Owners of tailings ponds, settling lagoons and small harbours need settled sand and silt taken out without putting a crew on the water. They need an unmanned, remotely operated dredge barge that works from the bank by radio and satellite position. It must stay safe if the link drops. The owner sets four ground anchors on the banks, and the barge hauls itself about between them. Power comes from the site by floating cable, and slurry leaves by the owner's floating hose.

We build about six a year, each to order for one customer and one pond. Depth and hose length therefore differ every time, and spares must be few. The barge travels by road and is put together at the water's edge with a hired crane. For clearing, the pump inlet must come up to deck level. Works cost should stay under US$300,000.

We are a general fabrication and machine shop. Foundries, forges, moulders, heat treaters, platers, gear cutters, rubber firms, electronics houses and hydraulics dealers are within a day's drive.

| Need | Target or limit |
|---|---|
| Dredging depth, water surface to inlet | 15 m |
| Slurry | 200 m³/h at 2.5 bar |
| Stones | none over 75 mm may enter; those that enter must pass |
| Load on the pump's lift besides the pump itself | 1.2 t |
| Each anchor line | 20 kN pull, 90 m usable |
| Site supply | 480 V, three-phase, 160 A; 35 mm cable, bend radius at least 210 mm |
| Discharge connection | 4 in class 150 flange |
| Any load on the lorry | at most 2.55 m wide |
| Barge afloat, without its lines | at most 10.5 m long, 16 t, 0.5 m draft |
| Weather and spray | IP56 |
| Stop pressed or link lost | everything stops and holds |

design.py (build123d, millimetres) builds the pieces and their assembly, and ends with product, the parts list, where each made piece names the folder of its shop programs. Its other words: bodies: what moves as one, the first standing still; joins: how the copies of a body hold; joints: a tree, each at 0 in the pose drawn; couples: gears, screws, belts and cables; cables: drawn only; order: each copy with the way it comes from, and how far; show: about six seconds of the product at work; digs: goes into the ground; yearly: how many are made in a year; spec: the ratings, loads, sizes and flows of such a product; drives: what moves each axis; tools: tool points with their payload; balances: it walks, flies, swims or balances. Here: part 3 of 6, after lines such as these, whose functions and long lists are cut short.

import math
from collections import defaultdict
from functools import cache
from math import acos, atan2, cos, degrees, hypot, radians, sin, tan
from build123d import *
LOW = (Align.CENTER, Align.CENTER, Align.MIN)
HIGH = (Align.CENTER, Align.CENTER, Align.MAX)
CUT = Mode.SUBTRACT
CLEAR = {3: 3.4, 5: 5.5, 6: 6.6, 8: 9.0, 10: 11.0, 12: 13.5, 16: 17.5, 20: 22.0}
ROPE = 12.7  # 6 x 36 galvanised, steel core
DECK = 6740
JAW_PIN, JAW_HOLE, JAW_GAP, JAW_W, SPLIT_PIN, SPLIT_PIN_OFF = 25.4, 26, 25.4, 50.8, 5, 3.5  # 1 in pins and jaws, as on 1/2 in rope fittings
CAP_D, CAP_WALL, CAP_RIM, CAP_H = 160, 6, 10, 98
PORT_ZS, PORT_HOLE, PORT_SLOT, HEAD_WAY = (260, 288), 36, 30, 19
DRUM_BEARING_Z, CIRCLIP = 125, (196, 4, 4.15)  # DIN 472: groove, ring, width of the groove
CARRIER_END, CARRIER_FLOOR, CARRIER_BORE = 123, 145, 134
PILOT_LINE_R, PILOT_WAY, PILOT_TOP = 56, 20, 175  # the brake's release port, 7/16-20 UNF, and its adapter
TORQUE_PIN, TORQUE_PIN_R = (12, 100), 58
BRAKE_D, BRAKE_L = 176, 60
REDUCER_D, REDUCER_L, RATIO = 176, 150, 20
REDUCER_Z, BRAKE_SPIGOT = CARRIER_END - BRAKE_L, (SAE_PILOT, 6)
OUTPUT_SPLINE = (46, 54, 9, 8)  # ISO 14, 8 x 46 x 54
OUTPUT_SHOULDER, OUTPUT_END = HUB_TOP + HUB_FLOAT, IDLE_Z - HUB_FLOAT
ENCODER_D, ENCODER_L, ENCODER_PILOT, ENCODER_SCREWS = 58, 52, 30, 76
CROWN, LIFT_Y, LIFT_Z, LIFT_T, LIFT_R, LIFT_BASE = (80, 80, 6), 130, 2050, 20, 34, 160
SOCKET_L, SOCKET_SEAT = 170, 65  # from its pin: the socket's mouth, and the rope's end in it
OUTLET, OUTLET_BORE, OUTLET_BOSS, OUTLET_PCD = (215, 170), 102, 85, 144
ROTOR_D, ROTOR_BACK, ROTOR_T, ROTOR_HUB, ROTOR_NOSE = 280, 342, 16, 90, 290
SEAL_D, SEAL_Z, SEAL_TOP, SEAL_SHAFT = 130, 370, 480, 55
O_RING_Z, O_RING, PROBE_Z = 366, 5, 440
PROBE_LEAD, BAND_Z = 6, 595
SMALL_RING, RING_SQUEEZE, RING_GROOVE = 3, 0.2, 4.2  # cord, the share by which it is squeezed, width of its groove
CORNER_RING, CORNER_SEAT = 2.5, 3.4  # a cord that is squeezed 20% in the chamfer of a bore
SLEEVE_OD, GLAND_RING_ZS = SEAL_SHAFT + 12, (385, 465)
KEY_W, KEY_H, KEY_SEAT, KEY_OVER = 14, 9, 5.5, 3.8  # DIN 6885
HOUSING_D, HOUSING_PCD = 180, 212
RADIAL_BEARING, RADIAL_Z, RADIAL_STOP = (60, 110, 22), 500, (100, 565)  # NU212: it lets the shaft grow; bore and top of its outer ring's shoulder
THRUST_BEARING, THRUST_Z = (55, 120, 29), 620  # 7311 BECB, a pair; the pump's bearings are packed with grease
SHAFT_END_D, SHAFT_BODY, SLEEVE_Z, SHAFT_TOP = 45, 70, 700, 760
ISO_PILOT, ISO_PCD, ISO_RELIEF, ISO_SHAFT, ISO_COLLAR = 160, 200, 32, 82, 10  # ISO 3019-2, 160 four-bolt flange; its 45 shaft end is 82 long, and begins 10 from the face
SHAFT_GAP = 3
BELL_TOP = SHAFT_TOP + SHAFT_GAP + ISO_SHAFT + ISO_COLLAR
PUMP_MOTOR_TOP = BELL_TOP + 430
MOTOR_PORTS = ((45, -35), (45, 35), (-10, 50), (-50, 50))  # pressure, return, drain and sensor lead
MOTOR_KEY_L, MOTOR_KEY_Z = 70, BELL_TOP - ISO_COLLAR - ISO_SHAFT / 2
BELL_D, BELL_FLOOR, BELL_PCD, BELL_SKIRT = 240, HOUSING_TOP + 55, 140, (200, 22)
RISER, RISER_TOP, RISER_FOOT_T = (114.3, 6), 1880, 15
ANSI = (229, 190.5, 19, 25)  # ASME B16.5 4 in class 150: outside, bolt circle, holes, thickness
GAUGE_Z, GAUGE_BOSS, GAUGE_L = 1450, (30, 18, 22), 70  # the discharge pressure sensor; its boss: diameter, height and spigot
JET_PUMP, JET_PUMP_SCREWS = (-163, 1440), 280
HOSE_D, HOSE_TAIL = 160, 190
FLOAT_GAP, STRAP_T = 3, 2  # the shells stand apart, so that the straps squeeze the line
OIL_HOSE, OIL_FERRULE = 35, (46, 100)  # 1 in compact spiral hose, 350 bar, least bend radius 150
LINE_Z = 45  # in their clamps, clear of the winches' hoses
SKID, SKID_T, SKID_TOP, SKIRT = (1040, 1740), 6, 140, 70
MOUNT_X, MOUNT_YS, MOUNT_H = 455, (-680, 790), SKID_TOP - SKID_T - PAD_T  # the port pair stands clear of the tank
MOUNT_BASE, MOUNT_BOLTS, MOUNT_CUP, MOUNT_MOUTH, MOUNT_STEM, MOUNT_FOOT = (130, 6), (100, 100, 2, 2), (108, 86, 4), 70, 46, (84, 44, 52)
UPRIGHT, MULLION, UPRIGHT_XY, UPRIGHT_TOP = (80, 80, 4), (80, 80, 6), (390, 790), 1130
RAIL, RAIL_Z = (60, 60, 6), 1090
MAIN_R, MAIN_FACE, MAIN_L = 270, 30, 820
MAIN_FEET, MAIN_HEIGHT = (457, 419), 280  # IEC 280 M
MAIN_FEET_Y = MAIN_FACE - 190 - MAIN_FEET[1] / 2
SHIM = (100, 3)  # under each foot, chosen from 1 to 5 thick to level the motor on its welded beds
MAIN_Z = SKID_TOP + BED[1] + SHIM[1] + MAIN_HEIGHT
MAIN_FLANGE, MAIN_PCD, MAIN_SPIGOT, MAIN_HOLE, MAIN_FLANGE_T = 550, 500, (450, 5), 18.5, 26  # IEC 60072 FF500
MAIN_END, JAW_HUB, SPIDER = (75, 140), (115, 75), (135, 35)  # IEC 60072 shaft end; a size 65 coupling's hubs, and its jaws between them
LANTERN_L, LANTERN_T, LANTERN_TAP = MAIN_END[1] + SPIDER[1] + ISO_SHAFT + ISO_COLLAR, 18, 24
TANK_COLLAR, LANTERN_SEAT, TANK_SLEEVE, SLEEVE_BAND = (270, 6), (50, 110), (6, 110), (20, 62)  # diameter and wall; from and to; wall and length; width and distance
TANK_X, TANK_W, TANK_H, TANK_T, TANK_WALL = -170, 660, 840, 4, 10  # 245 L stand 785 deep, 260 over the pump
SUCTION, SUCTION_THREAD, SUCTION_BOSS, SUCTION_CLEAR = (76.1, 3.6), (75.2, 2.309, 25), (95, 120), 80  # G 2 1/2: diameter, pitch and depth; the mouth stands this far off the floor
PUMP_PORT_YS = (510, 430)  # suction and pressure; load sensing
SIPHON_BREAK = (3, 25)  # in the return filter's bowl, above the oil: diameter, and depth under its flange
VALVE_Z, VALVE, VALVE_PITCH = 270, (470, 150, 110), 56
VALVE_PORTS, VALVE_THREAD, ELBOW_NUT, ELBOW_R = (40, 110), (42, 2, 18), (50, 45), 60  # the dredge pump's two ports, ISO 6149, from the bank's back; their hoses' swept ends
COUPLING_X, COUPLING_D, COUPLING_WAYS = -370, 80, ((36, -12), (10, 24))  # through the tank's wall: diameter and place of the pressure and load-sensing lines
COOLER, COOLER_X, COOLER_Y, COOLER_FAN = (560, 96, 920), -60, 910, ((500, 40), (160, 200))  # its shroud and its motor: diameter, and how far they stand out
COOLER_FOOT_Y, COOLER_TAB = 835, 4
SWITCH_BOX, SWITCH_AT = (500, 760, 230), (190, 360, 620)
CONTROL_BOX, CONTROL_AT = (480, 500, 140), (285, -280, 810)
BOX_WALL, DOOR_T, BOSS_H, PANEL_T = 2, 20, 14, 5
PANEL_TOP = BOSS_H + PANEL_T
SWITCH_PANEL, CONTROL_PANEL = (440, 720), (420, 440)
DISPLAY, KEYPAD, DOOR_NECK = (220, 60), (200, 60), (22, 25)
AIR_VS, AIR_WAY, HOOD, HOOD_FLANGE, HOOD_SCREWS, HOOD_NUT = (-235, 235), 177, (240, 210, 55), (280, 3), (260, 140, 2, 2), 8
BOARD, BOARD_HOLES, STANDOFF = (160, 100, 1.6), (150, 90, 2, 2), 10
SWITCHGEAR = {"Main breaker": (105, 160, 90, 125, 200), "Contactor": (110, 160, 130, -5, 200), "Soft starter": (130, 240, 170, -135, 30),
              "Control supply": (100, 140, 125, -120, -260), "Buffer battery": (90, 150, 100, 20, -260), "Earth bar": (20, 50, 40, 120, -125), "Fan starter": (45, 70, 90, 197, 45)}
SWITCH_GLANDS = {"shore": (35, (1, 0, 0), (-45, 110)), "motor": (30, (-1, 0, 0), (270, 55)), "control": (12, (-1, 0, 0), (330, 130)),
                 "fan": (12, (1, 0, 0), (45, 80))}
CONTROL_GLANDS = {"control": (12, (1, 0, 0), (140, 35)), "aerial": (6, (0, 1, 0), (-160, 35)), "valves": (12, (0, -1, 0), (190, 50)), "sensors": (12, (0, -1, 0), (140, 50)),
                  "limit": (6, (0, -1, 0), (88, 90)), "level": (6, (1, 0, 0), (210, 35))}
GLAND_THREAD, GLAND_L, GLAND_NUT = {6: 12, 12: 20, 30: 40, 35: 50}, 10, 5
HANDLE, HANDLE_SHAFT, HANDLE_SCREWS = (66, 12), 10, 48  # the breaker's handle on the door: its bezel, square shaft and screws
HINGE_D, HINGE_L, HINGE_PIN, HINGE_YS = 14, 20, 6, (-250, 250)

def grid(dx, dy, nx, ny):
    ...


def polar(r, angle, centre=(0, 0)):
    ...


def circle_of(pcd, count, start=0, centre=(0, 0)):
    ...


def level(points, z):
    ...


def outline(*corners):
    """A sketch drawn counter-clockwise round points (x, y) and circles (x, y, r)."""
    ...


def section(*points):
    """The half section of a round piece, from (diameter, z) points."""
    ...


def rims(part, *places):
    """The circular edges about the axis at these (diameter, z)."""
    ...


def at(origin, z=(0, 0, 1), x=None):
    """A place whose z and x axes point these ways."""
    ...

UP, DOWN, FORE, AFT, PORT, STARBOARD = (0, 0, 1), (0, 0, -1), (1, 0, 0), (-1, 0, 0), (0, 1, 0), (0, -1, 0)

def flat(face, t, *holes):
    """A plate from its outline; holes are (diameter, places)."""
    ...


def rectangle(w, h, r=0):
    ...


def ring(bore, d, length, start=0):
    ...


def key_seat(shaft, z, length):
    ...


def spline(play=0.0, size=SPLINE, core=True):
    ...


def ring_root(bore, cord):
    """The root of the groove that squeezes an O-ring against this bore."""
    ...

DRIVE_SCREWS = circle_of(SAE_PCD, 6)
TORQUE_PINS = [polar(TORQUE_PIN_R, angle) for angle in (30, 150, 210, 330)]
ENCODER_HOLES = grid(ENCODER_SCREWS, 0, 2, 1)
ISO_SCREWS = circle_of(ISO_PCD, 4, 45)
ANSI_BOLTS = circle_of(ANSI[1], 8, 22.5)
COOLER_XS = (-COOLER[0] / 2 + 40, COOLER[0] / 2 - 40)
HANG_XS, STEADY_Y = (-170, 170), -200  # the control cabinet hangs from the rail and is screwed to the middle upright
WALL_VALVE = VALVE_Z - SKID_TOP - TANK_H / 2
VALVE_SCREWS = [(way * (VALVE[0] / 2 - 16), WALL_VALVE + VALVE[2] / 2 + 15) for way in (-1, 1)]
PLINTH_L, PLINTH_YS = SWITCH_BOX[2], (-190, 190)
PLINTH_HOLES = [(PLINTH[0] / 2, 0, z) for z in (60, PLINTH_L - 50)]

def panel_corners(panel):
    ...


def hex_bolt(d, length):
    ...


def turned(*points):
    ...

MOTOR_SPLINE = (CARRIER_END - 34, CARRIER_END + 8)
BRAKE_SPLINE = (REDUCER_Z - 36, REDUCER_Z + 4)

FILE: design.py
def make_winch_brake():
    low, top, (spigot, high) = REDUCER_Z, CARRIER_END, BRAKE_SPIGOT
    with BuildPart() as brake:
        revolve(section((42, low - high), (spigot - 0.04, low - high), (spigot - 0.04, low), (BRAKE_D, low), (BRAKE_D, top), (spigot, top), (spigot, top + high), (40.2, top + high),
                        (40.2, top - 18), (92, top - 18), (92, low + 14), (40.2, low + 14), (40.2, low)), Axis.Z)
        chamfer(rims(brake, (spigot - 0.04, low - high), (spigot, top + high)), 1)
        with Locations(*DRIVE_SCREWS):
            Hole(CLEAR[12] / 2)
        with Locations(*TORQUE_PINS):
            Hole(TORQUE_PIN[0] / 2)
        with BuildSketch(Plane((0, -PILOT_LINE_R, top))):
            RegularPolygon(14 / 2, 6, major_radius=False)
        extrude(amount=PILOT_TOP - top)
    return brake.part

def make_torque_pin():
    d, length = TORQUE_PIN
    with BuildPart() as pin:
        revolve(section((d - 5, 0), (d - 2, 0), (d, -2), (d, 2 - length), (d - 2, -length), (d - 5, -length)), Axis.Z)
        Box(d, 1.4, length, align=(Align.MIN, Align.CENTER, Align.MAX), mode=CUT)
    return pin.part


def make_drum_circlip():
    outer = CIRCLIP[0] / 2
    with BuildPart() as clip:
        with BuildSketch():
            Circle(outer)
            with Locations((0, -2)):
                Circle(outer - 10, mode=CUT)
            Rectangle(24, outer, align=(Align.CENTER, Align.MAX), mode=CUT)
            with Locations(*[polar(outer - 4, -90 + way * 10) for way in (-1, 1)]):
                Circle(2, mode=CUT)
        extrude(amount=CIRCLIP[1])
    return clip.part


def make_brake_hub():
    low, top = REDUCER_Z, CARRIER_END
    with BuildPart() as hub:
        revolve(section((0, BRAKE_SPLINE[1]), (40, BRAKE_SPLINE[1]), (40, low + 14.1), (90, low + 14.1), (90, top - 18.1), (40, top - 18.1), (40, MOTOR_SPLINE[1]), (0, MOTOR_SPLINE[1])), Axis.Z)
        extrude(Pos(0, 0, BRAKE_SPLINE[0]) * spline(), BRAKE_SPLINE[1] - BRAKE_SPLINE[0], dir=UP)
        extrude(Pos(0, 0, MOTOR_SPLINE[0] - 2) * spline(0.06), 50, dir=UP, mode=CUT)
    return hub.part


REDUCER_TAP = 24


def make_reducer_case():
    top, low, floor = REDUCER_Z, REDUCER_Z - REDUCER_L, REDUCER_Z - BRAKE_SPIGOT[1] - 1
    with BuildPart() as case:
        revolve(section((42, floor), (BRAKE_SPIGOT[0], floor), (BRAKE_SPIGOT[0], top), (REDUCER_D, top), (REDUCER_D, low + 25), (130, low), (70.2, low), (70.2, low + 32), (150, low + 32),
                        (150, top - 30), (42, top - 30)), Axis.Z)
        with Locations(*level(DRIVE_SCREWS + TORQUE_PINS, top)):
            Hole(12 / 2, REDUCER_TAP)
    return case.part


def make_reducer_sun():
    top = REDUCER_Z
    with BuildPart() as sun:
        revolve(section((0, top - 100), (40, top - 100), (40, top - 36), (48, top - 36), (48, top - 30.2), (40, top - 30.2), (40, top - 8), (0, top - 8)), Axis.Z)
        extrude(Pos(0, 0, BRAKE_SPLINE[0] - 2) * spline(0.06), 50, dir=UP, mode=CUT)
    return sun.part


def make_reducer_output():
    top, low = REDUCER_Z, REDUCER_Z - REDUCER_L
    with BuildPart() as output:
        revolve(section((0, OUTPUT_SHOULDER), (70, OUTPUT_SHOULDER), (70, low + 32.1), (149, low + 32.1),
                        (149, top - 36.2), (40.2, top - 36.2), (40.2, top - 100.2), (0, top - 100.2)), Axis.Z)
        extrude(Pos(0, 0, OUTPUT_END) * spline(size=OUTPUT_SPLINE), OUTPUT_SHOULDER - OUTPUT_END, dir=UP)
        with Locations(at((0, 0, OUTPUT_END), DOWN)):
            Hole(16 / 2, 32)
    return output.part


def make_drum_encoder():
    with BuildPart() as encoder:
        extrude(outline((-ENCODER_SCREWS / 2, 0, 8), (0, 0, ENCODER_D / 2 + 1), (ENCODER_SCREWS / 2, 0, 8), (0, 0, ENCODER_D / 2 + 1)), 6, dir=UP)
        revolve(section((0, -14), (ENCODER_PILOT, -14), (ENCODER_PILOT, 0), (ENCODER_D, 0), (ENCODER_D, ENCODER_L), (0, ENCODER_L)), Axis.Z)
        with Locations(*ENCODER_HOLES):
            Hole(CLEAR[6] / 2)
    return encoder.part


def make_lead_grommet():
    inside = -CAP_WALL - 3
    return turned((8, inside - 2.5), (PORT_HOLE, inside - 2.5), (PORT_HOLE + 4, inside), (PORT_HOLE, inside), (PORT_HOLE, 0), (PORT_HOLE + 6, 0), (PORT_HOLE + 6, 2), (8, 2))


def make_magnet_screw():
    with BuildPart() as screw:
        add(hex_bolt(16, 30))
        Cylinder(10, 13, align=LOW)
    return screw.part


def make_seal_gland():
    bore = SLEEVE_OD + 0.2
    with BuildPart() as gland:
        revolve(section((bore, SEAL_Z), (SEAL_D - 0.06, SEAL_Z), (SEAL_D - 0.06, SEAL_TOP), (bore, SEAL_TOP), (bore, SEAL_TOP - 18), (112, SEAL_TOP - 18), (112, SEAL_Z + 18), (bore, SEAL_Z + 18)), Axis.Z)
        for z in GLAND_RING_ZS:
            root = ring_root(SEAL_D, SMALL_RING)
            revolve(section(*[(d, z + way * RING_GROOVE / 2) for d, way in ((root, -1), (SEAL_D, -1), (SEAL_D, 1), (root, 1))]), Axis.Z, mode=CUT)
        with Locations(at((0, -SEAL_D / 2, PROBE_Z), STARBOARD)):
            Hole(7, 12)
    return gland.part


def make_seal_sleeve():
    bore, d = SEAL_SHAFT, SLEEVE_OD
    return turned((bore, ROTOR_BACK), (d, ROTOR_BACK), (d, SEAL_Z + 18.05), (88, SEAL_Z + 18.05), (88, SEAL_Z + 42), (76, SEAL_Z + 42), (76, SEAL_TOP - 42), (88, SEAL_TOP - 42),
                  (88, SEAL_TOP - 18.05), (d, SEAL_TOP - 18.05), (d, RADIAL_Z), (bore, RADIAL_Z))


def make_moisture_probe():
    with BuildPart() as probe:
        add(hex_bolt(16, 16))
        Cylinder(4, 130, mode=Mode.ADD, align=(Align.CENTER, Align.CENTER, Align.CENTER))
        split(bisect_by=Plane.XY.offset(30), keep=Keep.BOTTOM)
    return probe.part


def make_sensor_boss():
    d, high, spigot = GAUGE_BOSS
    return turned((16, -RISER[1]), (spigot - 0.2, -RISER[1]), (spigot - 0.2, 0), (d, 0), (d, high), (16, high))


def port_fitting(d, length, across, body):
    """A hexagon on its thread, and beyond it a round body: (diameter, length)."""
    with BuildPart() as fitting:
        with BuildSketch():
            RegularPolygon(across / 2, 6, major_radius=False)
        extrude(amount=10)
        Cylinder(d / 2, length, align=HIGH)
        Cylinder(body[0] / 2, body[1], align=LOW)
    return fitting.part


def make_lead_band():
    lead = (0, -(HOUSING_D + PROBE_LEAD) / 2)
    with BuildPart() as band:
        with BuildSketch():
            add(outline((0, 0, HOUSING_D / 2 + 0.5), (*lead, PROBE_LEAD / 2 + 0.5)))
            add(outline((0, 0, HOUSING_D / 2), (*lead, PROBE_LEAD / 2)), mode=CUT)
        extrude(amount=6, both=True)
    return band.part


def make_shaft_nut():
    with BuildPart() as nut:
        revolve(section((THRUST_BEARING[0], 0), (69, 0), (75, 3), (75, 14), (THRUST_BEARING[0], 14)), Axis.Z)
        with PolarLocations(75 / 2, 4):
            Box(6, 7, 28, mode=CUT)
    return nut.part


def make_pump_motor():
    z, top = BELL_TOP, PUMP_MOTOR_TOP
    with BuildPart() as motor:
        revolve(section((60.2, z - 9), (ISO_PILOT - 0.05, z - 9), (ISO_PILOT - 0.05, z), (BELL_D, z), (BELL_D, z + 24), (166, z + 24), (166, z + 150), (215, z + 200), (215, top - 100),
                        (0, top - 100), (0, top - 120), (150, top - 120), (150, z + 200), (60.2, z + 200)), Axis.Z)
        with BuildSketch(Plane.XY.offset(top - 100)):
            RectangleRounded(150, 130, 20)
        extrude(amount=100)
        with Locations(*level(MOTOR_PORTS[:2], top)):
            Cylinder(OIL_FERRULE[0] / 2, OIL_FERRULE[1], align=LOW)
        with Locations(*level(ISO_SCREWS, top - 100)):
            CounterBoreHole(CLEAR[16] / 2, ISO_RELIEF / 2, top - 100 - z - 24)
    return motor.part


def make_pump_motor_shaft():
    z, shoulder, end, tip = BELL_TOP, BELL_TOP - ISO_COLLAR, SHAFT_END_D - 0.02, SHAFT_TOP + SHAFT_GAP
    with BuildPart() as shaft:
        revolve(section((0, tip), (end - 2, tip), (end, tip + 1), (end, shoulder), (60, shoulder), (60, z + 200.1), (148, z + 200.1), (148, PUMP_MOTOR_TOP - 120.1), (0, PUMP_MOTOR_TOP - 120.1)), Axis.Z)
        extrude(key_seat(SHAFT_END_D, MOTOR_KEY_Z, MOTOR_KEY_L), KEY_H, mode=CUT)
    return shaft.part


JET_PUMP_OUT = 85


def make_jet_pump():
    """Along z, its foot toward +y."""
    with BuildPart() as pump:
        revolve(section((0, -190), (40, -190), (40, -120), (130, -110), (130, -30), (110, -30), (110, 30), (90, 40), (90, 120), (0, 120)), Axis.Z)
        with Locations((0, JET_PUMP_OUT - 10, 0)):
            Box(70, 20, JET_PUMP_SCREWS + 40)
        with Locations((0, JET_PUMP_OUT / 2, 0)):
            Box(40, JET_PUMP_OUT - 10, 160)
        with Locations(*[at((0, JET_PUMP_OUT, way * JET_PUMP_SCREWS / 2), PORT) for way in (-1, 1)]):
            Hole(12 / 2, 20)
    return pump.part


def make_jet_barb():
    with BuildPart() as barb:
        add(hex_bolt(20, 14))
        Cylinder(11, 50, align=LOW)
        Hole(7)
    return barb.part


def make_hose_end():
    with BuildPart() as end:
        revolve(section((OUTLET_BORE, 0), (ANSI[0], 0), (ANSI[0], ANSI[3]), (RISER[0] + 12, ANSI[3]), (RISER[0] + 12, 70), (HOSE_D + 2, 85), (HOSE_D + 2, HOSE_TAIL), (OUTLET_BORE, HOSE_TAIL)), Axis.Z)
        with Locations(*[(x, y, ANSI[3]) for x, y in ANSI_BOLTS]):
            Hole(ANSI[2] / 2, ANSI[3])
    return end.part


def make_rope_socket():
    """Along z, its pin along x."""
    with BuildPart() as socket:
        extrude(Plane.YZ * outline((0, 0, JAW_W / 2), (16, 70), (-16, 70)), JAW_W / 2, both=True)
        Box(JAW_GAP, 60, 2 * (LIFT_R + 8), mode=CUT)
        with Locations((0, 0, 60)):
            Cone(15, 12, SOCKET_L - 60, align=LOW)
        with Locations((0, 0, SOCKET_L)):
            Hole(ROPE / 2 + 0.1, SOCKET_L - SOCKET_SEAT)
        with Locations(at((0, 0, 0), FORE)):
            Hole(JAW_HOLE / 2)
    return socket.part


def float_strap(size):
    root, width = size[0] - 2 * size[4], size[3] - 10
    with BuildPart() as strap:
        add(ring(root, root + 2 * STRAP_T, width, -width / 2))
        with Locations((0, -root / 2 - 1)):
            Box(width, 10, width, align=(Align.CENTER, Align.MAX, Align.CENTER))
    return strap.part


MOUNT_BORE, MOUNT_LIP, MOUNT_TAP = MOUNT_CUP[0] - 2 * MOUNT_CUP[2], MOUNT_CUP[1] - MOUNT_BASE[1], 30


def make_mount_housing():
    (d, top, _), floor = MOUNT_CUP, MOUNT_BASE[1]
    with BuildPart() as housing:
        add(flat(rectangle(MOUNT_BASE[0], MOUNT_BASE[0], 15), floor, (CLEAR[12], grid(*MOUNT_BOLTS))))
        revolve(section((MOUNT_BORE, floor), (d, floor), (d, top), (MOUNT_MOUTH, top), (MOUNT_MOUTH, MOUNT_LIP), (MOUNT_BORE, MOUNT_LIP)), Axis.Z)
        fillet(rims(housing, (d, top)), 5)
    return housing.part


def make_rubber_mount():
    """A pad under the core's foot, and a collar round its stem."""
    (foot, low, high), floor = MOUNT_FOOT, MOUNT_BASE[1]
    return turned((0, floor), (foot + 6, floor), (foot + 6, high), (MOUNT_BORE, high + 5), (MOUNT_BORE, MOUNT_LIP), (MOUNT_STEM, MOUNT_LIP), (MOUNT_STEM, high), (foot, high), (foot, low), (0, low))


def make_mount_core():
    foot, low, high = MOUNT_FOOT
    return turned((0, low), (foot, low), (foot, high), (MOUNT_STEM, high), (MOUNT_STEM, MOUNT_H - 6), (foot, MOUNT_H - 6), (foot, MOUNT_H),
                  (16, MOUNT_H), (16, MOUNT_H - MOUNT_TAP), (0, MOUNT_H - MOUNT_TAP))


def make_motor_shim():
    with BuildPart() as shim:
        with BuildSketch():
            RectangleRounded(SHIM[0], SHIM[0], 8)
            SlotCenterPoint((-SHIM[0] / 2, 0), (0, 0), CLEAR[20], mode=CUT)
        extrude(amount=SHIM[1])
    return shim.part


MAIN_SCREWS = circle_of(MAIN_PCD, 8, 22.5)
MAIN_BOX = (-130, 380)  # the terminal box: along the motor, and its top above the axis


def make_main_motor():
    """Along z, from the flange's face backward; y is up."""
    with BuildPart() as motor:
        revolve(section((76, 0), (420, 0), (420, MAIN_SPIGOT[1]), MAIN_SPIGOT, (MAIN_SPIGOT[0], 0), (MAIN_FLANGE, 0), (MAIN_FLANGE, -MAIN_FLANGE_T), (400, -MAIN_FLANGE_T),
                        (400, -70), (470, -80), (470, -620), (2 * MAIN_R + 10, -620), (2 * MAIN_R + 10, -MAIN_L), (0, -MAIN_L),
                        (0, -660), (76, -660), (76, -560), (282, -560), (282, -140), (76, -140)), Axis.Z)
        fillet(rims(motor, (2 * MAIN_R + 10, -MAIN_L)), 45)
        with BuildSketch(Plane.XY.offset(-90)):
            for first in (-30, 140):
                with PolarLocations(MAIN_R - 20, 8, first, 70, endpoint=True):
                    Rectangle(40, 7)
        extrude(amount=-530)
        with Locations(*[(way * MAIN_FEET[0] / 2, 15 - MAIN_HEIGHT, MAIN_FEET_Y - MAIN_FACE) for way in (-1, 1)]):
            Box(110, 30, MAIN_FEET[1] + 90)
        with Locations(*[(way * 175, 85 - MAIN_HEIGHT, MAIN_FEET_Y - MAIN_FACE) for way in (-1, 1)]):
            Box(30, 170, MAIN_FEET[1] + 60)
        with Locations((0, (MAIN_BOX[1] + 210) / 2, MAIN_BOX[0] - 50)):
            Box(220, MAIN_BOX[1] - 210, 180)
        with Locations(*[at((x, 30 - MAIN_HEIGHT, MAIN_FEET_Y - MAIN_FACE + z), PORT) for x, z in grid(*MAIN_FEET, 2, 2)]):
            Hole(24 / 2, 30)
        with Locations(*MAIN_SCREWS):
            Hole(MAIN_HOLE / 2, MAIN_FLANGE_T)
    return motor.part


JAWS_END = MAIN_END[1] + SPIDER[1]
# Diameter, width and height of the key, and where it lies in the coupling
MAIN_SHAFT, OIL_SHAFT = (MAIN_END[0], 20, 4.5, MAIN_END[1] - JAW_HUB[1], MAIN_END[1]), (SHAFT_END_D, KEY_W, 3.5, JAWS_END, JAWS_END + JAW_HUB[1])
HUB_SCREW, HUB_SEATS = (10, 16), [(d / 2 + h, 0, (low + high) / 2) for d, _, h, low, high in (MAIN_SHAFT, OIL_SHAFT)]  # a set screw bears on each key


def shaft_key(shaft, play=0.0):
    d, w, h, low, high = shaft
    with BuildSketch(Plane.XY.offset(low), mode=Mode.PRIVATE) as sketch:
        Rectangle(d / 2 + h + 6 * play, w + play, align=(Align.MIN, Align.CENTER))
    return sketch.sketch


def make_main_rotor():
    d, *_, low, high = MAIN_SHAFT
    with BuildPart() as rotor:
        revolve(section((0, -659), (75.8, -659), (75.8, -559.9), (280, -559.9), (280, -140.1), (75.8, -140.1), (75.8, 5), (d, 5), (d, high), (0, high)), Axis.Z)
        extrude(shaft_key(MAIN_SHAFT), high - low)
    return rotor.part


def make_pump_lantern():
    end, recess, deep, (low, high) = LANTERN_L, MAIN_SPIGOT[0] + 0.05, MAIN_SPIGOT[1] + 1, LANTERN_SEAT
    with BuildPart() as lantern:
        revolve(section((300, deep), (recess, deep), (recess, 0), (MAIN_FLANGE, 0), (MAIN_FLANGE, LANTERN_T), (340, LANTERN_T), (TANK_COLLAR[0], low), (TANK_COLLAR[0], high), (BELL_D, high),
                        (BELL_D, end), (ISO_PILOT, end), (ISO_PILOT, end - 28), (216, end - 28), (216, high - 15), (245, low - 5)), Axis.Z)
        chamfer(rims(lantern, (TANK_COLLAR[0], high)), 2)
        chamfer(rims(lantern, (recess, 0)), 1)
        chamfer(rims(lantern, (ISO_PILOT, end)), CORNER_SEAT)
        with Locations(*MAIN_SCREWS):
            Hole(CLEAR[16] / 2)
        with Locations(*[(x, y, end) for x, y in ISO_SCREWS]):
            Hole(16 / 2, LANTERN_TAP)  # blind, since this face lies in the oil
    return lantern.part


def make_tank_sleeve():  # it is stretched 1 over collar and lantern
    return ring(TANK_COLLAR[0] - 1, TANK_COLLAR[0] + 2 * TANK_SLEEVE[0], TANK_SLEEVE[1], -TANK_SLEEVE[1] / 2)


def make_sleeve_band():  # drawn tight, 1 into the rubber
    bore = TANK_COLLAR[0] + 2 * (TANK_SLEEVE[0] - 1)
    with BuildPart() as band:
        add(ring(bore, bore + 3, SLEEVE_BAND[0], -SLEEVE_BAND[0] / 2))
        with Locations(at((0, bore / 2 + 8, 0), FORE)):
            Cylinder(7.5, 50)
    return band.part


def make_jaw_coupling():
    (big, *_, start, jaws), (small, *_, end) = MAIN_SHAFT, OIL_SHAFT
    with BuildPart() as coupling:
        revolve(section((big + 0.03, start), (JAW_HUB[0], start), (JAW_HUB[0], jaws - 14), (SPIDER[0], jaws - 14), (SPIDER[0], JAWS_END + 14), (JAW_HUB[0], JAWS_END + 14), (JAW_HUB[0], end),
                        (small + 0.03, end), (small + 0.03, JAWS_END), (68, JAWS_END), (68, jaws), (big + 0.03, jaws)), Axis.Z)
        for shaft in (MAIN_SHAFT, OIL_SHAFT):
            extrude(shaft_key(shaft, 0.04), shaft[4] - shaft[3], mode=CUT)
        with Locations(*[at(seat, FORE) for seat in HUB_SEATS]):
            Cylinder(HUB_SCREW[0] / 2, JAW_HUB[0] / 2, align=LOW, mode=CUT)
    return coupling.part


OIL_PUMP_L = 290
SUCTION_PORT = (0, -SUCTION_BOSS[1], PUMP_PORT_YS[0] - MAIN_FACE)


def make_oil_pump():
    z, end = LANTERN_L, LANTERN_L + OIL_PUMP_L
    with BuildPart() as pump:
        revolve(section((46, z - 8), (ISO_PILOT - 0.05, z - 8), (ISO_PILOT - 0.05, z), (BELL_D, z), (BELL_D, z + 24), (166, z + 24), (166, z + 90), (230, z + 110), (230, end), (0, end),
                        (0, end - 50), (150, end - 50), (150, z + 120), (46, z + 120)), Axis.Z)
        with Locations(*level(ISO_SCREWS, end)):
            CounterBoreHole(CLEAR[16] / 2, ISO_RELIEF / 2, OIL_PUMP_L - 24)
        with Locations(at(SUCTION_PORT, STARBOARD)):
            Cylinder(SUCTION_BOSS[0] / 2, SUCTION_THREAD[2], align=HIGH)
            Hole(SUCTION_THREAD[0] / 2, SUCTION_THREAD[2])
    return pump.part


def make_suction_pipe():
    (d, wall), (male, _, deep), end = SUCTION, SUCTION_THREAD, SKID_TOP + SUCTION_CLEAR + SUCTION_BOSS[1] - MAIN_Z
    bore = d - 2 * wall
    return turned((bore, deep - 5), (bore, end + 40), (bore + 34, end), (d + 34, end), (d, end + 40), (d, 0), (male, 0), (male, deep - 5))


def make_oil_pump_barrel():
    z, end = LANTERN_L, LANTERN_L + OIL_PUMP_L
    d, *_, low, high = OIL_SHAFT
    with BuildPart() as barrel:
        revolve(section((0, low), (d, low), (d, z + 120.1), (148, z + 120.1), (148, end - 50.1), (0, end - 50.1)), Axis.Z)
        extrude(shaft_key(OIL_SHAFT), high - low)
    return barrel.part


VALVE_XS = [(k - 2.5) * VALVE_PITCH for k in range(7)]
PUMP_SECTION = [(VALVE_XS[-1], -VALVE[2] / 2, out) for out in VALVE_PORTS]


def make_valve_bank():
    """Its back on z = 0; y is up."""
    w, depth, h = VALVE
    with BuildPart() as bank:
        Box(w, h, depth - 10, align=LOW)
        with Locations((0, h / 2 + 10, 0)):
            Box(w, 40, 12, align=LOW)
        with Locations(*[(x, 0, depth) for x in VALVE_XS]):
            Box(VALVE_PITCH - 10, h - 30, 10, align=HIGH)
        with Locations(*[at(port, STARBOARD) for port in PUMP_SECTION]):
            Hole(VALVE_THREAD[0] / 2, VALVE_THREAD[2] + 4)
        with Locations(*[(x, y - WALL_VALVE) for x, y in VALVE_SCREWS]):
            Hole(CLEAR[10] / 2)
    return bank.part


def make_hose_elbow():
    """It hangs from its port, and its ferrule points along x."""
    drop = VALVE_Z - VALVE[2] / 2 - LINE_Z
    with BuildPart() as elbow:
        with BuildLine(Plane.XZ) as path:
            FilletPolyline((0, 0), (0, -drop), (ELBOW_R + 10, -drop), radius=ELBOW_R)
        with BuildSketch():
            Circle(30 / 2)
        sweep(path=path.wire())
        with BuildSketch():
            RegularPolygon(ELBOW_NUT[0] / 2, 6, major_radius=False)
        extrude(amount=-ELBOW_NUT[1])
        Cylinder(VALVE_THREAD[0] / 2, VALVE_THREAD[2], align=LOW)
        with Locations(at((ELBOW_R, 0, -drop), FORE)):
            Cylinder(OIL_FERRULE[0] / 2, OIL_FERRULE[1], align=LOW)
    return elbow.part


def make_tank_coupling():
    with BuildPart() as coupling:
        revolve(section((0, -30), (COUPLING_D + 12, -30), (COUPLING_D + 12, -TANK_WALL), (COUPLING_D, -TANK_WALL), (COUPLING_D, 0), (0, 0)), Axis.Z)
        for d, x in COUPLING_WAYS:
            with Locations((x, 0)):
                Hole(d / 3)
    return coupling.part


def make_oil_cooler():
    """Its foot reaches toward the tank, and two lugs up to the frame's end rail."""
    w, depth, h = COOLER
    foot, face, eye = COOLER_FOOT_Y - COOLER_Y, UPRIGHT_XY[1] + RAIL[0] / 2 - COOLER_Y, RAIL_Z - SKID_TOP
    with BuildPart() as cooler:
        Box(w, depth, h, align=LOW)
        Box(w, 20 - foot, 6, align=(Align.CENTER, Align.MAX, Align.MIN))
        with Locations(*[(x, face, h) for x in COOLER_XS]):
            Box(40, -face, COOLER_TAB, align=(Align.CENTER, Align.MIN, Align.MIN))
            Box(40, COOLER_TAB, eye + 15 - h, align=(Align.CENTER, Align.MIN, Align.MIN))
        with Locations(at((0, depth / 2, h / 2), PORT)):
            for d, out in COOLER_FAN:
                Cylinder(d / 2, out, align=LOW)
        with Locations(*[(x, foot) for x in COOLER_XS]):
            Hole(CLEAR[10] / 2)
        with Locations(*[at((x, face, eye), PORT) for x in COOLER_XS]):
            Hole(CLEAR[6] / 2)
    return cooler.part


def make_return_filter():
    bowl = 100
    with BuildPart() as unit:
        revolve(section((0, -600), (60, -600), (60, -320), (bowl, -300), (bowl, 0), (110, 0), (110, 90), (80, 110), (0, 110)), Axis.Z)
        extrude(outline((0, -70, 14), (0, 0, 62), (0, 70, 14), (0, 0, 62)), 10, dir=UP)
        with GridLocations(0, 140, 1, 2):
            Hole(CLEAR[8] / 2)
        with Locations(at((-bowl / 2, 0, -SIPHON_BREAK[1]), AFT)):
            Hole(SIPHON_BREAK[0] / 2, SIPHON_BREAK[0])
    return unit.part


def make_tank_breather():
    return turned((0, -10), (20, -10), (20, 0), (36, 0), (36, 20), (76, 24), (76, 60), (60, 70), (0, 70))


def make_level_switch():
    with BuildPart() as switch:
        add(port_fitting(20, 10, 27, (30, 50)))
        revolve(section((0, -135), (8, -135), (8, -125), (17, -125), (17, -90), (8, -90), (8, 0), (0, 0)), Axis.Z)
    return switch.part


def gland_place(box, gland):
    """Where a gland sits on a cabinet's outside, in the cabinet's own frame."""
    d, way, (u, v) = gland
    return (way[0] * box[0] / 2, u, v) if way[0] else (u, way[1] * box[1] / 2, v) if way[1] else (u, v, 0)


def door_screws(box):
    return grid(box[0] - 24, box[1] - 24, 2, 2)


# A cabinet's fixing holes: place on its outside, and the way out
PLINTH_SCREWS = [((x, -SWITCH_BOX[1] / 2, z), (0, -1, 0)) for x in PLINTH_YS for _, _, z in PLINTH_HOLES]
HANG_Z = UPRIGHT_XY[0] - CONTROL_AT[0]
HANG_SCREWS = [((x, CONTROL_BOX[1] / 2, HANG_Z), (0, 1, 0)) for x in HANG_XS] + [((CONTROL_BOX[0] / 2, STEADY_Y, HANG_Z), (1, 0, 0))]


def cabinet(box, panel, glands, fixings):
    """Its back on z = 0, y up."""
    w, h, depth = box
    with BuildPart() as case:
        Box(w, h, depth, align=LOW)
        with Locations((0, 0, BOX_WALL)):
            Box(w - 2 * BOX_WALL, h - 2 * BOX_WALL, depth, align=LOW, mode=CUT)
        with Locations(*panel_corners(panel)):
            Cylinder(8, BOSS_H, align=LOW)
        with Locations(*level(panel_corners(panel), BOSS_H)):
            Hole(6 / 2, BOSS_H - BOX_WALL)
        with Locations(*[(x, y, depth) for x, y in door_screws(box)]):
            Box(22, 22, 16, align=HIGH)
            Hole(6 / 2, 16)
        for gland in glands.values():
            with Locations(at(gland_place(box, gland), gland[1])):
                Hole(GLAND_THREAD[gland[0]] / 2 + 0.25, BOX_WALL)
        with Locations(*[at(*fixing) for fixing in fixings]):
            Hole(CLEAR[6] / 2, BOX_WALL)
    return case.part


def cabinet_door(box, *holes):
    with BuildPart() as door:
        Box(box[0], box[1], DOOR_T, align=LOW)
        fillet(door.edges().group_by(Axis.Z)[-1], 3)
        Box(box[0] - 60, box[1] - 60, DOOR_T - BOX_WALL, align=LOW, mode=CUT)
        with Locations(*[(x, y, DOOR_T) for x, y in door_screws(box)]):
            CounterBoreHole(CLEAR[6] / 2, 6, 10)
        for place in holes:
            with Locations(place):
                Hole(22.3 / 2)
    return door.part


HINGE_X = -(SWITCH_BOX[0] + HINGE_D) / 2 - 1


def hinge_knuckle(way):
    """A knuckle round the y axis, with its web toward the box (-1) or the door (1)."""
    with BuildPart(mode=Mode.PRIVATE) as knuckle:
        extrude(Plane.XZ * outline((0, 0, HINGE_D / 2), *[(HINGE_D / 2 + 2, way * z) for z in (3, 15)][::way]), HINGE_L / 2 - 0.2, both=True)
        with Locations(at((0, 0, 0), PORT)):
            Hole(HINGE_PIN / 2 + 0.05)
    return knuckle.part


AIR_PORTS = [(SWITCH_BOX[0] / 2, v, SWITCH_BOX[2] / 2) for v in AIR_VS]
HOOD_TAPS = [(u, v + dv, w + dw) for u, v, w in AIR_PORTS for dv, dw in grid(*HOOD_SCREWS)]


def air_filter(fan):
    """A mat in its frame, under a hood that is open toward -x; the fan stands this far into the cabinet."""
    high, wide, deep = HOOD
    with BuildPart() as unit:
        Box(high, wide, deep, align=LOW)
        with Locations((-1.5, 0)):
            Box(high, wide - 3, deep - 1.5, align=LOW, mode=CUT)
        add(flat(rectangle(HOOD_FLANGE[0], wide, 6), HOOD_FLANGE[1], (CLEAR[5], grid(*HOOD_SCREWS))))
        Box(AIR_WAY - 1, AIR_WAY - 1, 22, align=HIGH)
        if fan:
            Cylinder(AIR_WAY / 2 - 5, fan, align=HIGH)
    return unit.part


FAN_IN = 80


def make_switch_cabinet():
    with BuildPart() as case:
        add(cabinet(SWITCH_BOX, SWITCH_PANEL, SWITCH_GLANDS, PLINTH_SCREWS))
        with Locations(*[at(port, FORE) for port in AIR_PORTS]):
            Box(AIR_WAY, AIR_WAY, BOX_WALL, align=HIGH, mode=CUT)
        with Locations(*[at(tap, FORE) for tap in HOOD_TAPS]):
            Cylinder(5, HOOD_NUT, align=HIGH)
            Hole(5 / 2, HOOD_NUT)
        with Locations(*[(HINGE_X, y + way * HINGE_L, SWITCH_BOX[2]) for y in HINGE_YS for way in (-1, 1)]):
            add(hinge_knuckle(-1))
    return case.part


HANDLE_AT = SWITCHGEAR["Main breaker"][3:]
HANDLE_HOLES = [(HANDLE_AT[0] + x, HANDLE_AT[1]) for x, _ in grid(HANDLE_SCREWS, 0, 2, 1)]
SHAFT_SEAT = 10  # in the breaker, and in the handle


def make_switch_door():
    with BuildPart() as door:
        add(cabinet_door(SWITCH_BOX, HANDLE_AT))
        with Locations(*HANDLE_HOLES):
            Hole(CLEAR[5] / 2)
        with Locations(*[(HINGE_X, y, 0) for y in HINGE_YS]):
            add(hinge_knuckle(1))
    return door.part


def make_hinge_pin():
    return turned((0, -3 * HINGE_L), (HINGE_PIN, -3 * HINGE_L), (HINGE_PIN, 0), (10, 0), (10, 3), (0, 3))


def make_main_breaker():
    with BuildPart() as breaker:
        add(switchgear(SWITCHGEAR["Main breaker"]))
        with Locations((0, 0, SWITCHGEAR["Main breaker"][2])):
            Hole(0.71 * HANDLE_SHAFT + 0.05, SHAFT_SEAT)
    return breaker.part


BREAKER_SHAFT_Z = PANEL_TOP + SWITCHGEAR["Main breaker"][2] - SHAFT_SEAT


def make_breaker_shaft():
    length = SWITCH_BOX[2] + DOOR_T + SHAFT_SEAT - BREAKER_SHAFT_Z
    with BuildPart() as shaft:
        Box(HANDLE_SHAFT, HANDLE_SHAFT, length, align=LOW)
        Cylinder(0.71 * HANDLE_SHAFT, SHAFT_SEAT, align=LOW)
    return shaft.part


def make_handle_bezel():
    with BuildPart() as bezel:
        extrude(rectangle(HANDLE[0], HANDLE[0], 8), HANDLE[1])
        Hole(20.1 / 2)
        with GridLocations(HANDLE_SCREWS, 0, 2, 1):
            Hole(5 / 2, HANDLE[1] - 2)
    return bezel.part


def make_breaker_handle():
    with BuildPart() as handle:
        revolve(section((0, 0), (20, 0), (20, HANDLE[1] + 0.1), (44, HANDLE[1] + 0.1), (44, HANDLE[1] + 10), (0, HANDLE[1] + 10)), Axis.Z)
        with BuildSketch(Plane((0, 20, HANDLE[1] + 10))):
            SlotOverall(84, 18, rotation=90)
        extrude(amount=24)
        with Locations((0, 22, HANDLE[1] + 24)):
            Cylinder(4, 20, rotation=(0, 90, 0), mode=CUT)  # for a padlock
        Box(HANDLE_SHAFT + 0.1, HANDLE_SHAFT + 0.1, SHAFT_SEAT, align=LOW, mode=CUT)
    return handle.part


def make_control_cabinet():
    return cabinet(CONTROL_BOX, CONTROL_PANEL, CONTROL_GLANDS, HANG_SCREWS)


SIGNAL_LAMP_D = 22  # body's thread
SIGNAL_LAMP_HEAD = 29  # collar diameter
SIGNAL_LAMP_FRONT = 12  # height in front of the panel
SIGNAL_LAMP_DEPTH = 42  # depth behind the panel's front face
SIGNAL_LAMP_SEAL = [28]  # outside diameter of the rubber ring under the collar, 1 mm thick, on sealed sizes
SIGNAL_LAMP_NUT = 29  # nut diameter
SIGNAL_LAMP_NUTH = 5  # nut thickness
SIGNAL_LAMP_PANEL = 2  # panel thickness that the nut is drawn for
SIGNAL_LAMP_SCREW = 6.5  # terminal screw's head


def make_signal_lamp_body():
    with BuildPart() as body:
        Cylinder(SIGNAL_LAMP_HEAD / 2, 0.25 * SIGNAL_LAMP_FRONT, align=(Align.CENTER, Align.CENTER, Align.MIN))
        Cylinder(SIGNAL_LAMP_D / 2, SIGNAL_LAMP_DEPTH, align=(Align.CENTER, Align.CENTER, Align.MAX))
        for ring in SIGNAL_LAMP_SEAL:  # the rubber ring, drawn with the body
            with BuildSketch():
                Circle(SIGNAL_LAMP_HEAD / 2 + 1)
                Circle(ring / 2, mode=Mode.SUBTRACT)
            extrude(amount=1, mode=Mode.SUBTRACT)
        with Locations((-SIGNAL_LAMP_D / 2 - 1, 0, -SIGNAL_LAMP_DEPTH), (SIGNAL_LAMP_D / 2 + 1, 0, -SIGNAL_LAMP_DEPTH)):  # a bay for each terminal, with a wall between
            Box(SIGNAL_LAMP_D, 0.62 * SIGNAL_LAMP_D, 9, align=(Align.CENTER, Align.CENTER, Align.MIN), mode=Mode.SUBTRACT)
    return body.part


def make_signal_lamp_lens():
    with BuildPart() as lens:
        with Locations((0, 0, 0.25 * SIGNAL_LAMP_FRONT)):
            Cylinder(SIGNAL_LAMP_HEAD / 2 - 1, 0.75 * SIGNAL_LAMP_FRONT, align=(Align.CENTER, Align.CENTER, Align.MIN))
        fillet(lens.edges().group_by(Axis.Z)[-1], 0.3 * SIGNAL_LAMP_FRONT)
    return lens.part

def make_signal_lamp_nut():
    with BuildPart() as nut:
        with Locations((0, 0, -SIGNAL_LAMP_PANEL)):
            Cylinder(SIGNAL_LAMP_NUT / 2, SIGNAL_LAMP_NUTH, align=(Align.CENTER, Align.CENTER, Align.MAX))
            Cylinder(SIGNAL_LAMP_D / 2 + 0.05, SIGNAL_LAMP_NUTH, align=(Align.CENTER, Align.CENTER, Align.MAX), mode=Mode.SUBTRACT)
        with Locations((0, 0, -SIGNAL_LAMP_PANEL - SIGNAL_LAMP_NUTH / 2)):
            with PolarLocations(SIGNAL_LAMP_NUT / 2 + 0.5, 12):  # finger grips
                Cylinder(1.5, SIGNAL_LAMP_NUTH, mode=Mode.SUBTRACT)
    return nut.part


def make_signal_lamp_terminals():
    with BuildPart() as screws:
        with Locations((-SIGNAL_LAMP_D / 4 - 0.5, 0, 9 - SIGNAL_LAMP_DEPTH), (SIGNAL_LAMP_D / 4 + 0.5, 0, 9 - SIGNAL_LAMP_DEPTH)):
            Box(SIGNAL_LAMP_SCREW, 0.55 * SIGNAL_LAMP_D, 1, align=(Align.CENTER, Align.CENTER, Align.MAX))  # clamping plate
            Cylinder(SIGNAL_LAMP_SCREW / 2, 4, align=(Align.CENTER, Align.CENTER, Align.MAX))
        with Locations((-SIGNAL_LAMP_D / 4 - 0.5, 0, 5 - SIGNAL_LAMP_DEPTH), (SIGNAL_LAMP_D / 4 + 0.5, 0, 5 - SIGNAL_LAMP_DEPTH)):
            Box(SIGNAL_LAMP_SCREW, 0.8, 2.4, mode=Mode.SUBTRACT)
    return screws.part


def door_unit(face, high):
    """What stands on the door, on a threaded neck for a 22 mm hole."""
    with BuildPart() as unit:
        extrude(face, high)
        fillet(unit.edges().group_by(Axis.Z)[-1], 3)
        Cylinder(DOOR_NECK[0] / 2, DOOR_NECK[1], align=HIGH)
    return unit.part


def cable_gland(d):
    thread = GLAND_THREAD[d]
    with BuildPart() as gland:
        with BuildSketch():
            RegularPolygon(0.55 * thread + 2, 6, major_radius=False)
        extrude(amount=6)
        revolve(section((0, -GLAND_L), (thread, -GLAND_L), (thread, 0), (1.1 * thread, 0), (1.1 * thread, 20), (0.85 * thread, 26), (0, 26)), Axis.Z)
        Hole(d / 2 + 0.1)
    return gland.part


def gland_nut(d):
    thread = GLAND_THREAD[d]
    with BuildPart() as nut:
        with BuildSketch():
            RegularPolygon(0.55 * thread + 2, 6, major_radius=False)
            Circle(thread / 2, mode=CUT)
        extrude(amount=GLAND_NUT)
    return nut.part


def switchgear(size):
    w, h, depth = size[:3]
    with BuildPart() as unit:
        Box(w, h + 36, 4, align=LOW)
        Box(w, h, depth - 20, align=LOW)
        Box(w, h / 2, depth, align=LOW)
        with GridLocations(0, h + 18, 1, 2):
            Hole(CLEAR[5] / 2)
    return unit.part


EMERGENCY_STOP_D = 22  # threaded body in the hole
EMERGENCY_STOP_COLLAR = 29.5  # collar diameter
EMERGENCY_STOP_COLLAR_H = 11  # collar height
EMERGENCY_STOP_HEAD = 40  # mushroom head diameter
EMERGENCY_STOP_HEAD_H = 19  # head height
EMERGENCY_STOP_RISE = 39  # head's top above the panel, without a key
EMERGENCY_STOP_TRAVEL = 5  # travel to the latch
EMERGENCY_STOP_KEY_D = 0  # lock barrel in the head, 0 for twist release
EMERGENCY_STOP_PANEL = 2  # panel thickness that it is drawn for
EMERGENCY_STOP_MAX_PANEL = 5  # thickest panel
EMERGENCY_STOP_NUT = 29  # fixing ring diameter
EMERGENCY_STOP_NUT_H = 6  # fixing ring height
EMERGENCY_STOP_DEEP = 47  # depth behind the panel's front, without solder tabs
EMERGENCY_STOP_BLOCK_W = 10  # width of one contact block
EMERGENCY_STOP_BLOCK_L = 38  # length of the contact blocks
EMERGENCY_STOP_BLOCKS = 2  # contact blocks side by side
EMERGENCY_STOP_SCREW = 5.5  # head of a terminal screw, turned from behind (0: solder tabs)
EMERGENCY_STOP_TERM_W = 0  # solder tab's width (0: screw terminals)
EMERGENCY_STOP_TERM_T = 0  # solder tab's thickness
EMERGENCY_STOP_TERM_L = 0  # solder tab's length


def make_emergency_stop_body():
    with BuildPart() as body:
        Cylinder(EMERGENCY_STOP_COLLAR / 2, EMERGENCY_STOP_COLLAR_H, align=(Align.CENTER, Align.CENTER, Align.MIN))
        fillet(body.edges().group_by(Axis.Z)[-1], 1.2)
        Cylinder(EMERGENCY_STOP_D / 2, EMERGENCY_STOP_MAX_PANEL + EMERGENCY_STOP_NUT_H + 2, rotation=(180, 0, 0), align=(Align.CENTER, Align.CENTER, Align.MIN))
        with Locations((0, 0, EMERGENCY_STOP_COLLAR_H)):
            Cylinder(0.41 * EMERGENCY_STOP_D + 0.15, 2 * EMERGENCY_STOP_TRAVEL + 2, mode=Mode.SUBTRACT)  # the head's stem slides here
    return body.part


def make_emergency_stop_head():
    with BuildPart() as head:
        with Locations((0, 0, EMERGENCY_STOP_RISE - EMERGENCY_STOP_HEAD_H / 2)):
            Cylinder(EMERGENCY_STOP_HEAD / 2, EMERGENCY_STOP_HEAD_H)
        fillet(head.edges().group_by(Axis.Z)[-1], 0.5 * EMERGENCY_STOP_HEAD_H)
        fillet(head.edges().group_by(Axis.Z)[0], 1.5)
        with Locations((0, 0, EMERGENCY_STOP_COLLAR_H - 0.8)):
            Cylinder(0.41 * EMERGENCY_STOP_D, EMERGENCY_STOP_RISE - EMERGENCY_STOP_COLLAR_H - 2, align=(Align.CENTER, Align.CENTER, Align.MIN))
        if EMERGENCY_STOP_KEY_D:
            with Locations((0, 0, EMERGENCY_STOP_RISE - 1)):
                Cylinder(EMERGENCY_STOP_KEY_D / 2, 5, align=(Align.CENTER, Align.CENTER, Align.MIN))
            with Locations((0, 0, EMERGENCY_STOP_RISE + 4)):
                Box(2, 0.55 * EMERGENCY_STOP_KEY_D, 6, mode=Mode.SUBTRACT)  # keyway
        else:
            with BuildSketch(Plane.XY.offset(EMERGENCY_STOP_RISE)):  # arrows that show the way to turn
                for a in (0, 120, 240):
                    SlotArc(CenterArc((0, 0), 0.19 * EMERGENCY_STOP_HEAD, a, 60), 0.035 * EMERGENCY_STOP_HEAD)
                    with Locations(Location((0.19 * EMERGENCY_STOP_HEAD * math.cos(math.radians(a)), 0.19 * EMERGENCY_STOP_HEAD * math.sin(math.radians(a)), 0), (0, 0, a + 30))):
                        RegularPolygon(0.07 * EMERGENCY_STOP_HEAD, 3)
            extrude(amount=-0.7, mode=Mode.SUBTRACT)
    return head.part


def make_emergency_stop_nut():
    with BuildPart() as nut:
        with Locations((0, 0, -EMERGENCY_STOP_PANEL - EMERGENCY_STOP_NUT_H / 2)):
            Cylinder(EMERGENCY_STOP_NUT / 2, EMERGENCY_STOP_NUT_H)
            with PolarLocations(EMERGENCY_STOP_NUT / 2, 12):
                Cylinder(0.05 * EMERGENCY_STOP_NUT, EMERGENCY_STOP_NUT_H, mode=Mode.SUBTRACT)
            Cylinder(EMERGENCY_STOP_D / 2, EMERGENCY_STOP_NUT_H, mode=Mode.SUBTRACT)
    return nut.part


def make_emergency_stop_contacts():
    top = -EMERGENCY_STOP_MAX_PANEL - EMERGENCY_STOP_NUT_H - 2
    with BuildPart() as contacts:
        with Locations((0, 0, top - 3)):
            Box(EMERGENCY_STOP_COLLAR, EMERGENCY_STOP_COLLAR, 6)  # coupling on the body's end
        fillet(contacts.edges().filter_by(Axis.Z), 2)
        with Locations((0, 0, (top - 6 - EMERGENCY_STOP_DEEP) / 2)):
            with GridLocations(EMERGENCY_STOP_BLOCK_W, 0, EMERGENCY_STOP_BLOCKS, 1):
                Box(EMERGENCY_STOP_BLOCK_W - 0.3, EMERGENCY_STOP_BLOCK_L, EMERGENCY_STOP_DEEP + top - 6)
        if EMERGENCY_STOP_SCREW:
            with GridLocations(EMERGENCY_STOP_BLOCK_W, EMERGENCY_STOP_BLOCK_L, EMERGENCY_STOP_BLOCKS, 2):
                with Locations((0, 0, 8 - EMERGENCY_STOP_DEEP)):
                    Box(4.5, 12, 4.5, mode=Mode.SUBTRACT)  # the wire goes in at the block's end
            with GridLocations(EMERGENCY_STOP_BLOCK_W, EMERGENCY_STOP_BLOCK_L - 10, EMERGENCY_STOP_BLOCKS, 2):
                with Locations((0, 0, -EMERGENCY_STOP_DEEP)):
                    Cylinder(EMERGENCY_STOP_SCREW / 2 + 0.5, 6, mode=Mode.SUBTRACT)
                with Locations((0, 0, 2.2 - EMERGENCY_STOP_DEEP)):
                    Cylinder(EMERGENCY_STOP_SCREW / 2, 2.4)  # terminal screw, sunk
                with Locations((0, 0, 1 - EMERGENCY_STOP_DEEP)):
                    Box(EMERGENCY_STOP_SCREW, 1, 1.6, mode=Mode.SUBTRACT)
        else:
            with Locations((0, 0, -EMERGENCY_STOP_DEEP - EMERGENCY_STOP_TERM_L / 2)):
                with GridLocations(EMERGENCY_STOP_BLOCK_W, EMERGENCY_STOP_BLOCK_L - 1.6 * EMERGENCY_STOP_TERM_W, EMERGENCY_STOP_BLOCKS, 2):
                    Box(EMERGENCY_STOP_TERM_W, EMERGENCY_STOP_TERM_T, EMERGENCY_STOP_TERM_L)
    return contacts.part


def make_board_standoff():
    with BuildPart() as standoff:
        with BuildSketch():
            RegularPolygon(5.5 / 2, 6, major_radius=False)
        extrude(amount=STANDOFF)
        Cylinder(3 / 2, 6, align=HIGH)
        with Locations((0, 0, STANDOFF)):
            Hole(3 / 2, 7)
    return standoff.part


def make_roof_aerial():
    return turned((0, -22), (16, -22), (16, 0), (90, 0), (88, 10), (60, 20), (0, 22))


# ---------------------------------------------------------------- how it goes together

PLACES, BODIES = defaultdict(list), defaultdict(list, hull=[])
JOINS, JOINTS, COUPLES, DRIVES = [], [], [], []
ON_DECK = Pos(0, 0, DECK)
SCREWS = {}


def xyz(v):
    return [round(c, 4) + 0.0 for c in Vector(v)]


class Unit:
    """A group of pieces that is built aside, in a frame of its own, step by step."""

    def __init__(self, name, place, body="hull"):
        self.name, self.place, self.body, self.steps = name, place, body, []

    def point(self, p):
        return xyz((self.place * Pos(*p)).position)

    def way(self, v):
        return xyz(Vector(self.point([1000 * c for c in v])) / 1000 - Vector(self.point((0, 0, 0))) / 1000)

    def copy(self, piece, place=Pos(), body=None):
        PLACES[piece].append(self.place * place)
        name = f"{piece}-{len(PLACES[piece])}"
        BODIES[body or self.body].append(name)
        return name

    def way_in(self, way, travel):
        """One straight move, or a list of moves from the place outward."""
        if not self.steps:
            return {}
        return {"path": [self.way(move) for move in way]} if isinstance(way, list) else {"from": self.way(way), "travel": travel}

    def step(self, names, way=UP, travel=100, **words):
        self.steps.append({"put": names, **(words or self.way_in(way, travel))})

    def put(self, piece, place=Pos(), way=UP, travel=100, body=None, **words):
        name = self.copy(piece, place, body)
        self.step([name], way, travel, **words)
        return name

    def many(self, piece, places, way=UP, travel=100, body=None):
        names = [self.copy(piece, place, body) for place in places]
        self.step(names, way, travel)
        return names

    def screws(self, kind, d, length, points, way=UP, body=None, aside=None):
        piece = f"{kind} M{d}x{length}"
        SCREWS[piece] = (kind, d, length)
        return self.many(piece, [at(p, way) for p in points], [tuple(Vector(way) * (length + 5)), *aside] if aside else way, length + 5, body)

    def pair(self, fixed, moving, place, bodies, way=UP, travel=100):
        """The two parts of a bought unit."""
        names = [self.copy(piece, place, body) for piece, body in zip((fixed, moving), bodies)]
        self.step(names, way, travel)
        return names

    def group(self, name, place=Pos(), body=None):
        return Unit(f"{self.name} {name}".strip(), self.place * place, body or self.body)

    def take(self, unit, way=UP, travel=300):
        self.steps += [{"group": unit.name, "steps": unit.steps}, {"put": ["@" + unit.name], **self.way_in(way, travel)}]

    def hinge(self, name, on, moves, point=(0, 0, 0), axis=UP, **words):
        JOINTS.append({"name": name, "type": "hinge", "on": on, "moves": moves, "at": self.point(point), "axis": self.way(axis), **words})


def join(how, these, *those):
    JOINS.extend([a, b, how] for a in ([these] if isinstance(these, str) else these) for b in those)


def weld(these, *those):  # MIG fillet and butt welds
    join("weld", these, *those)
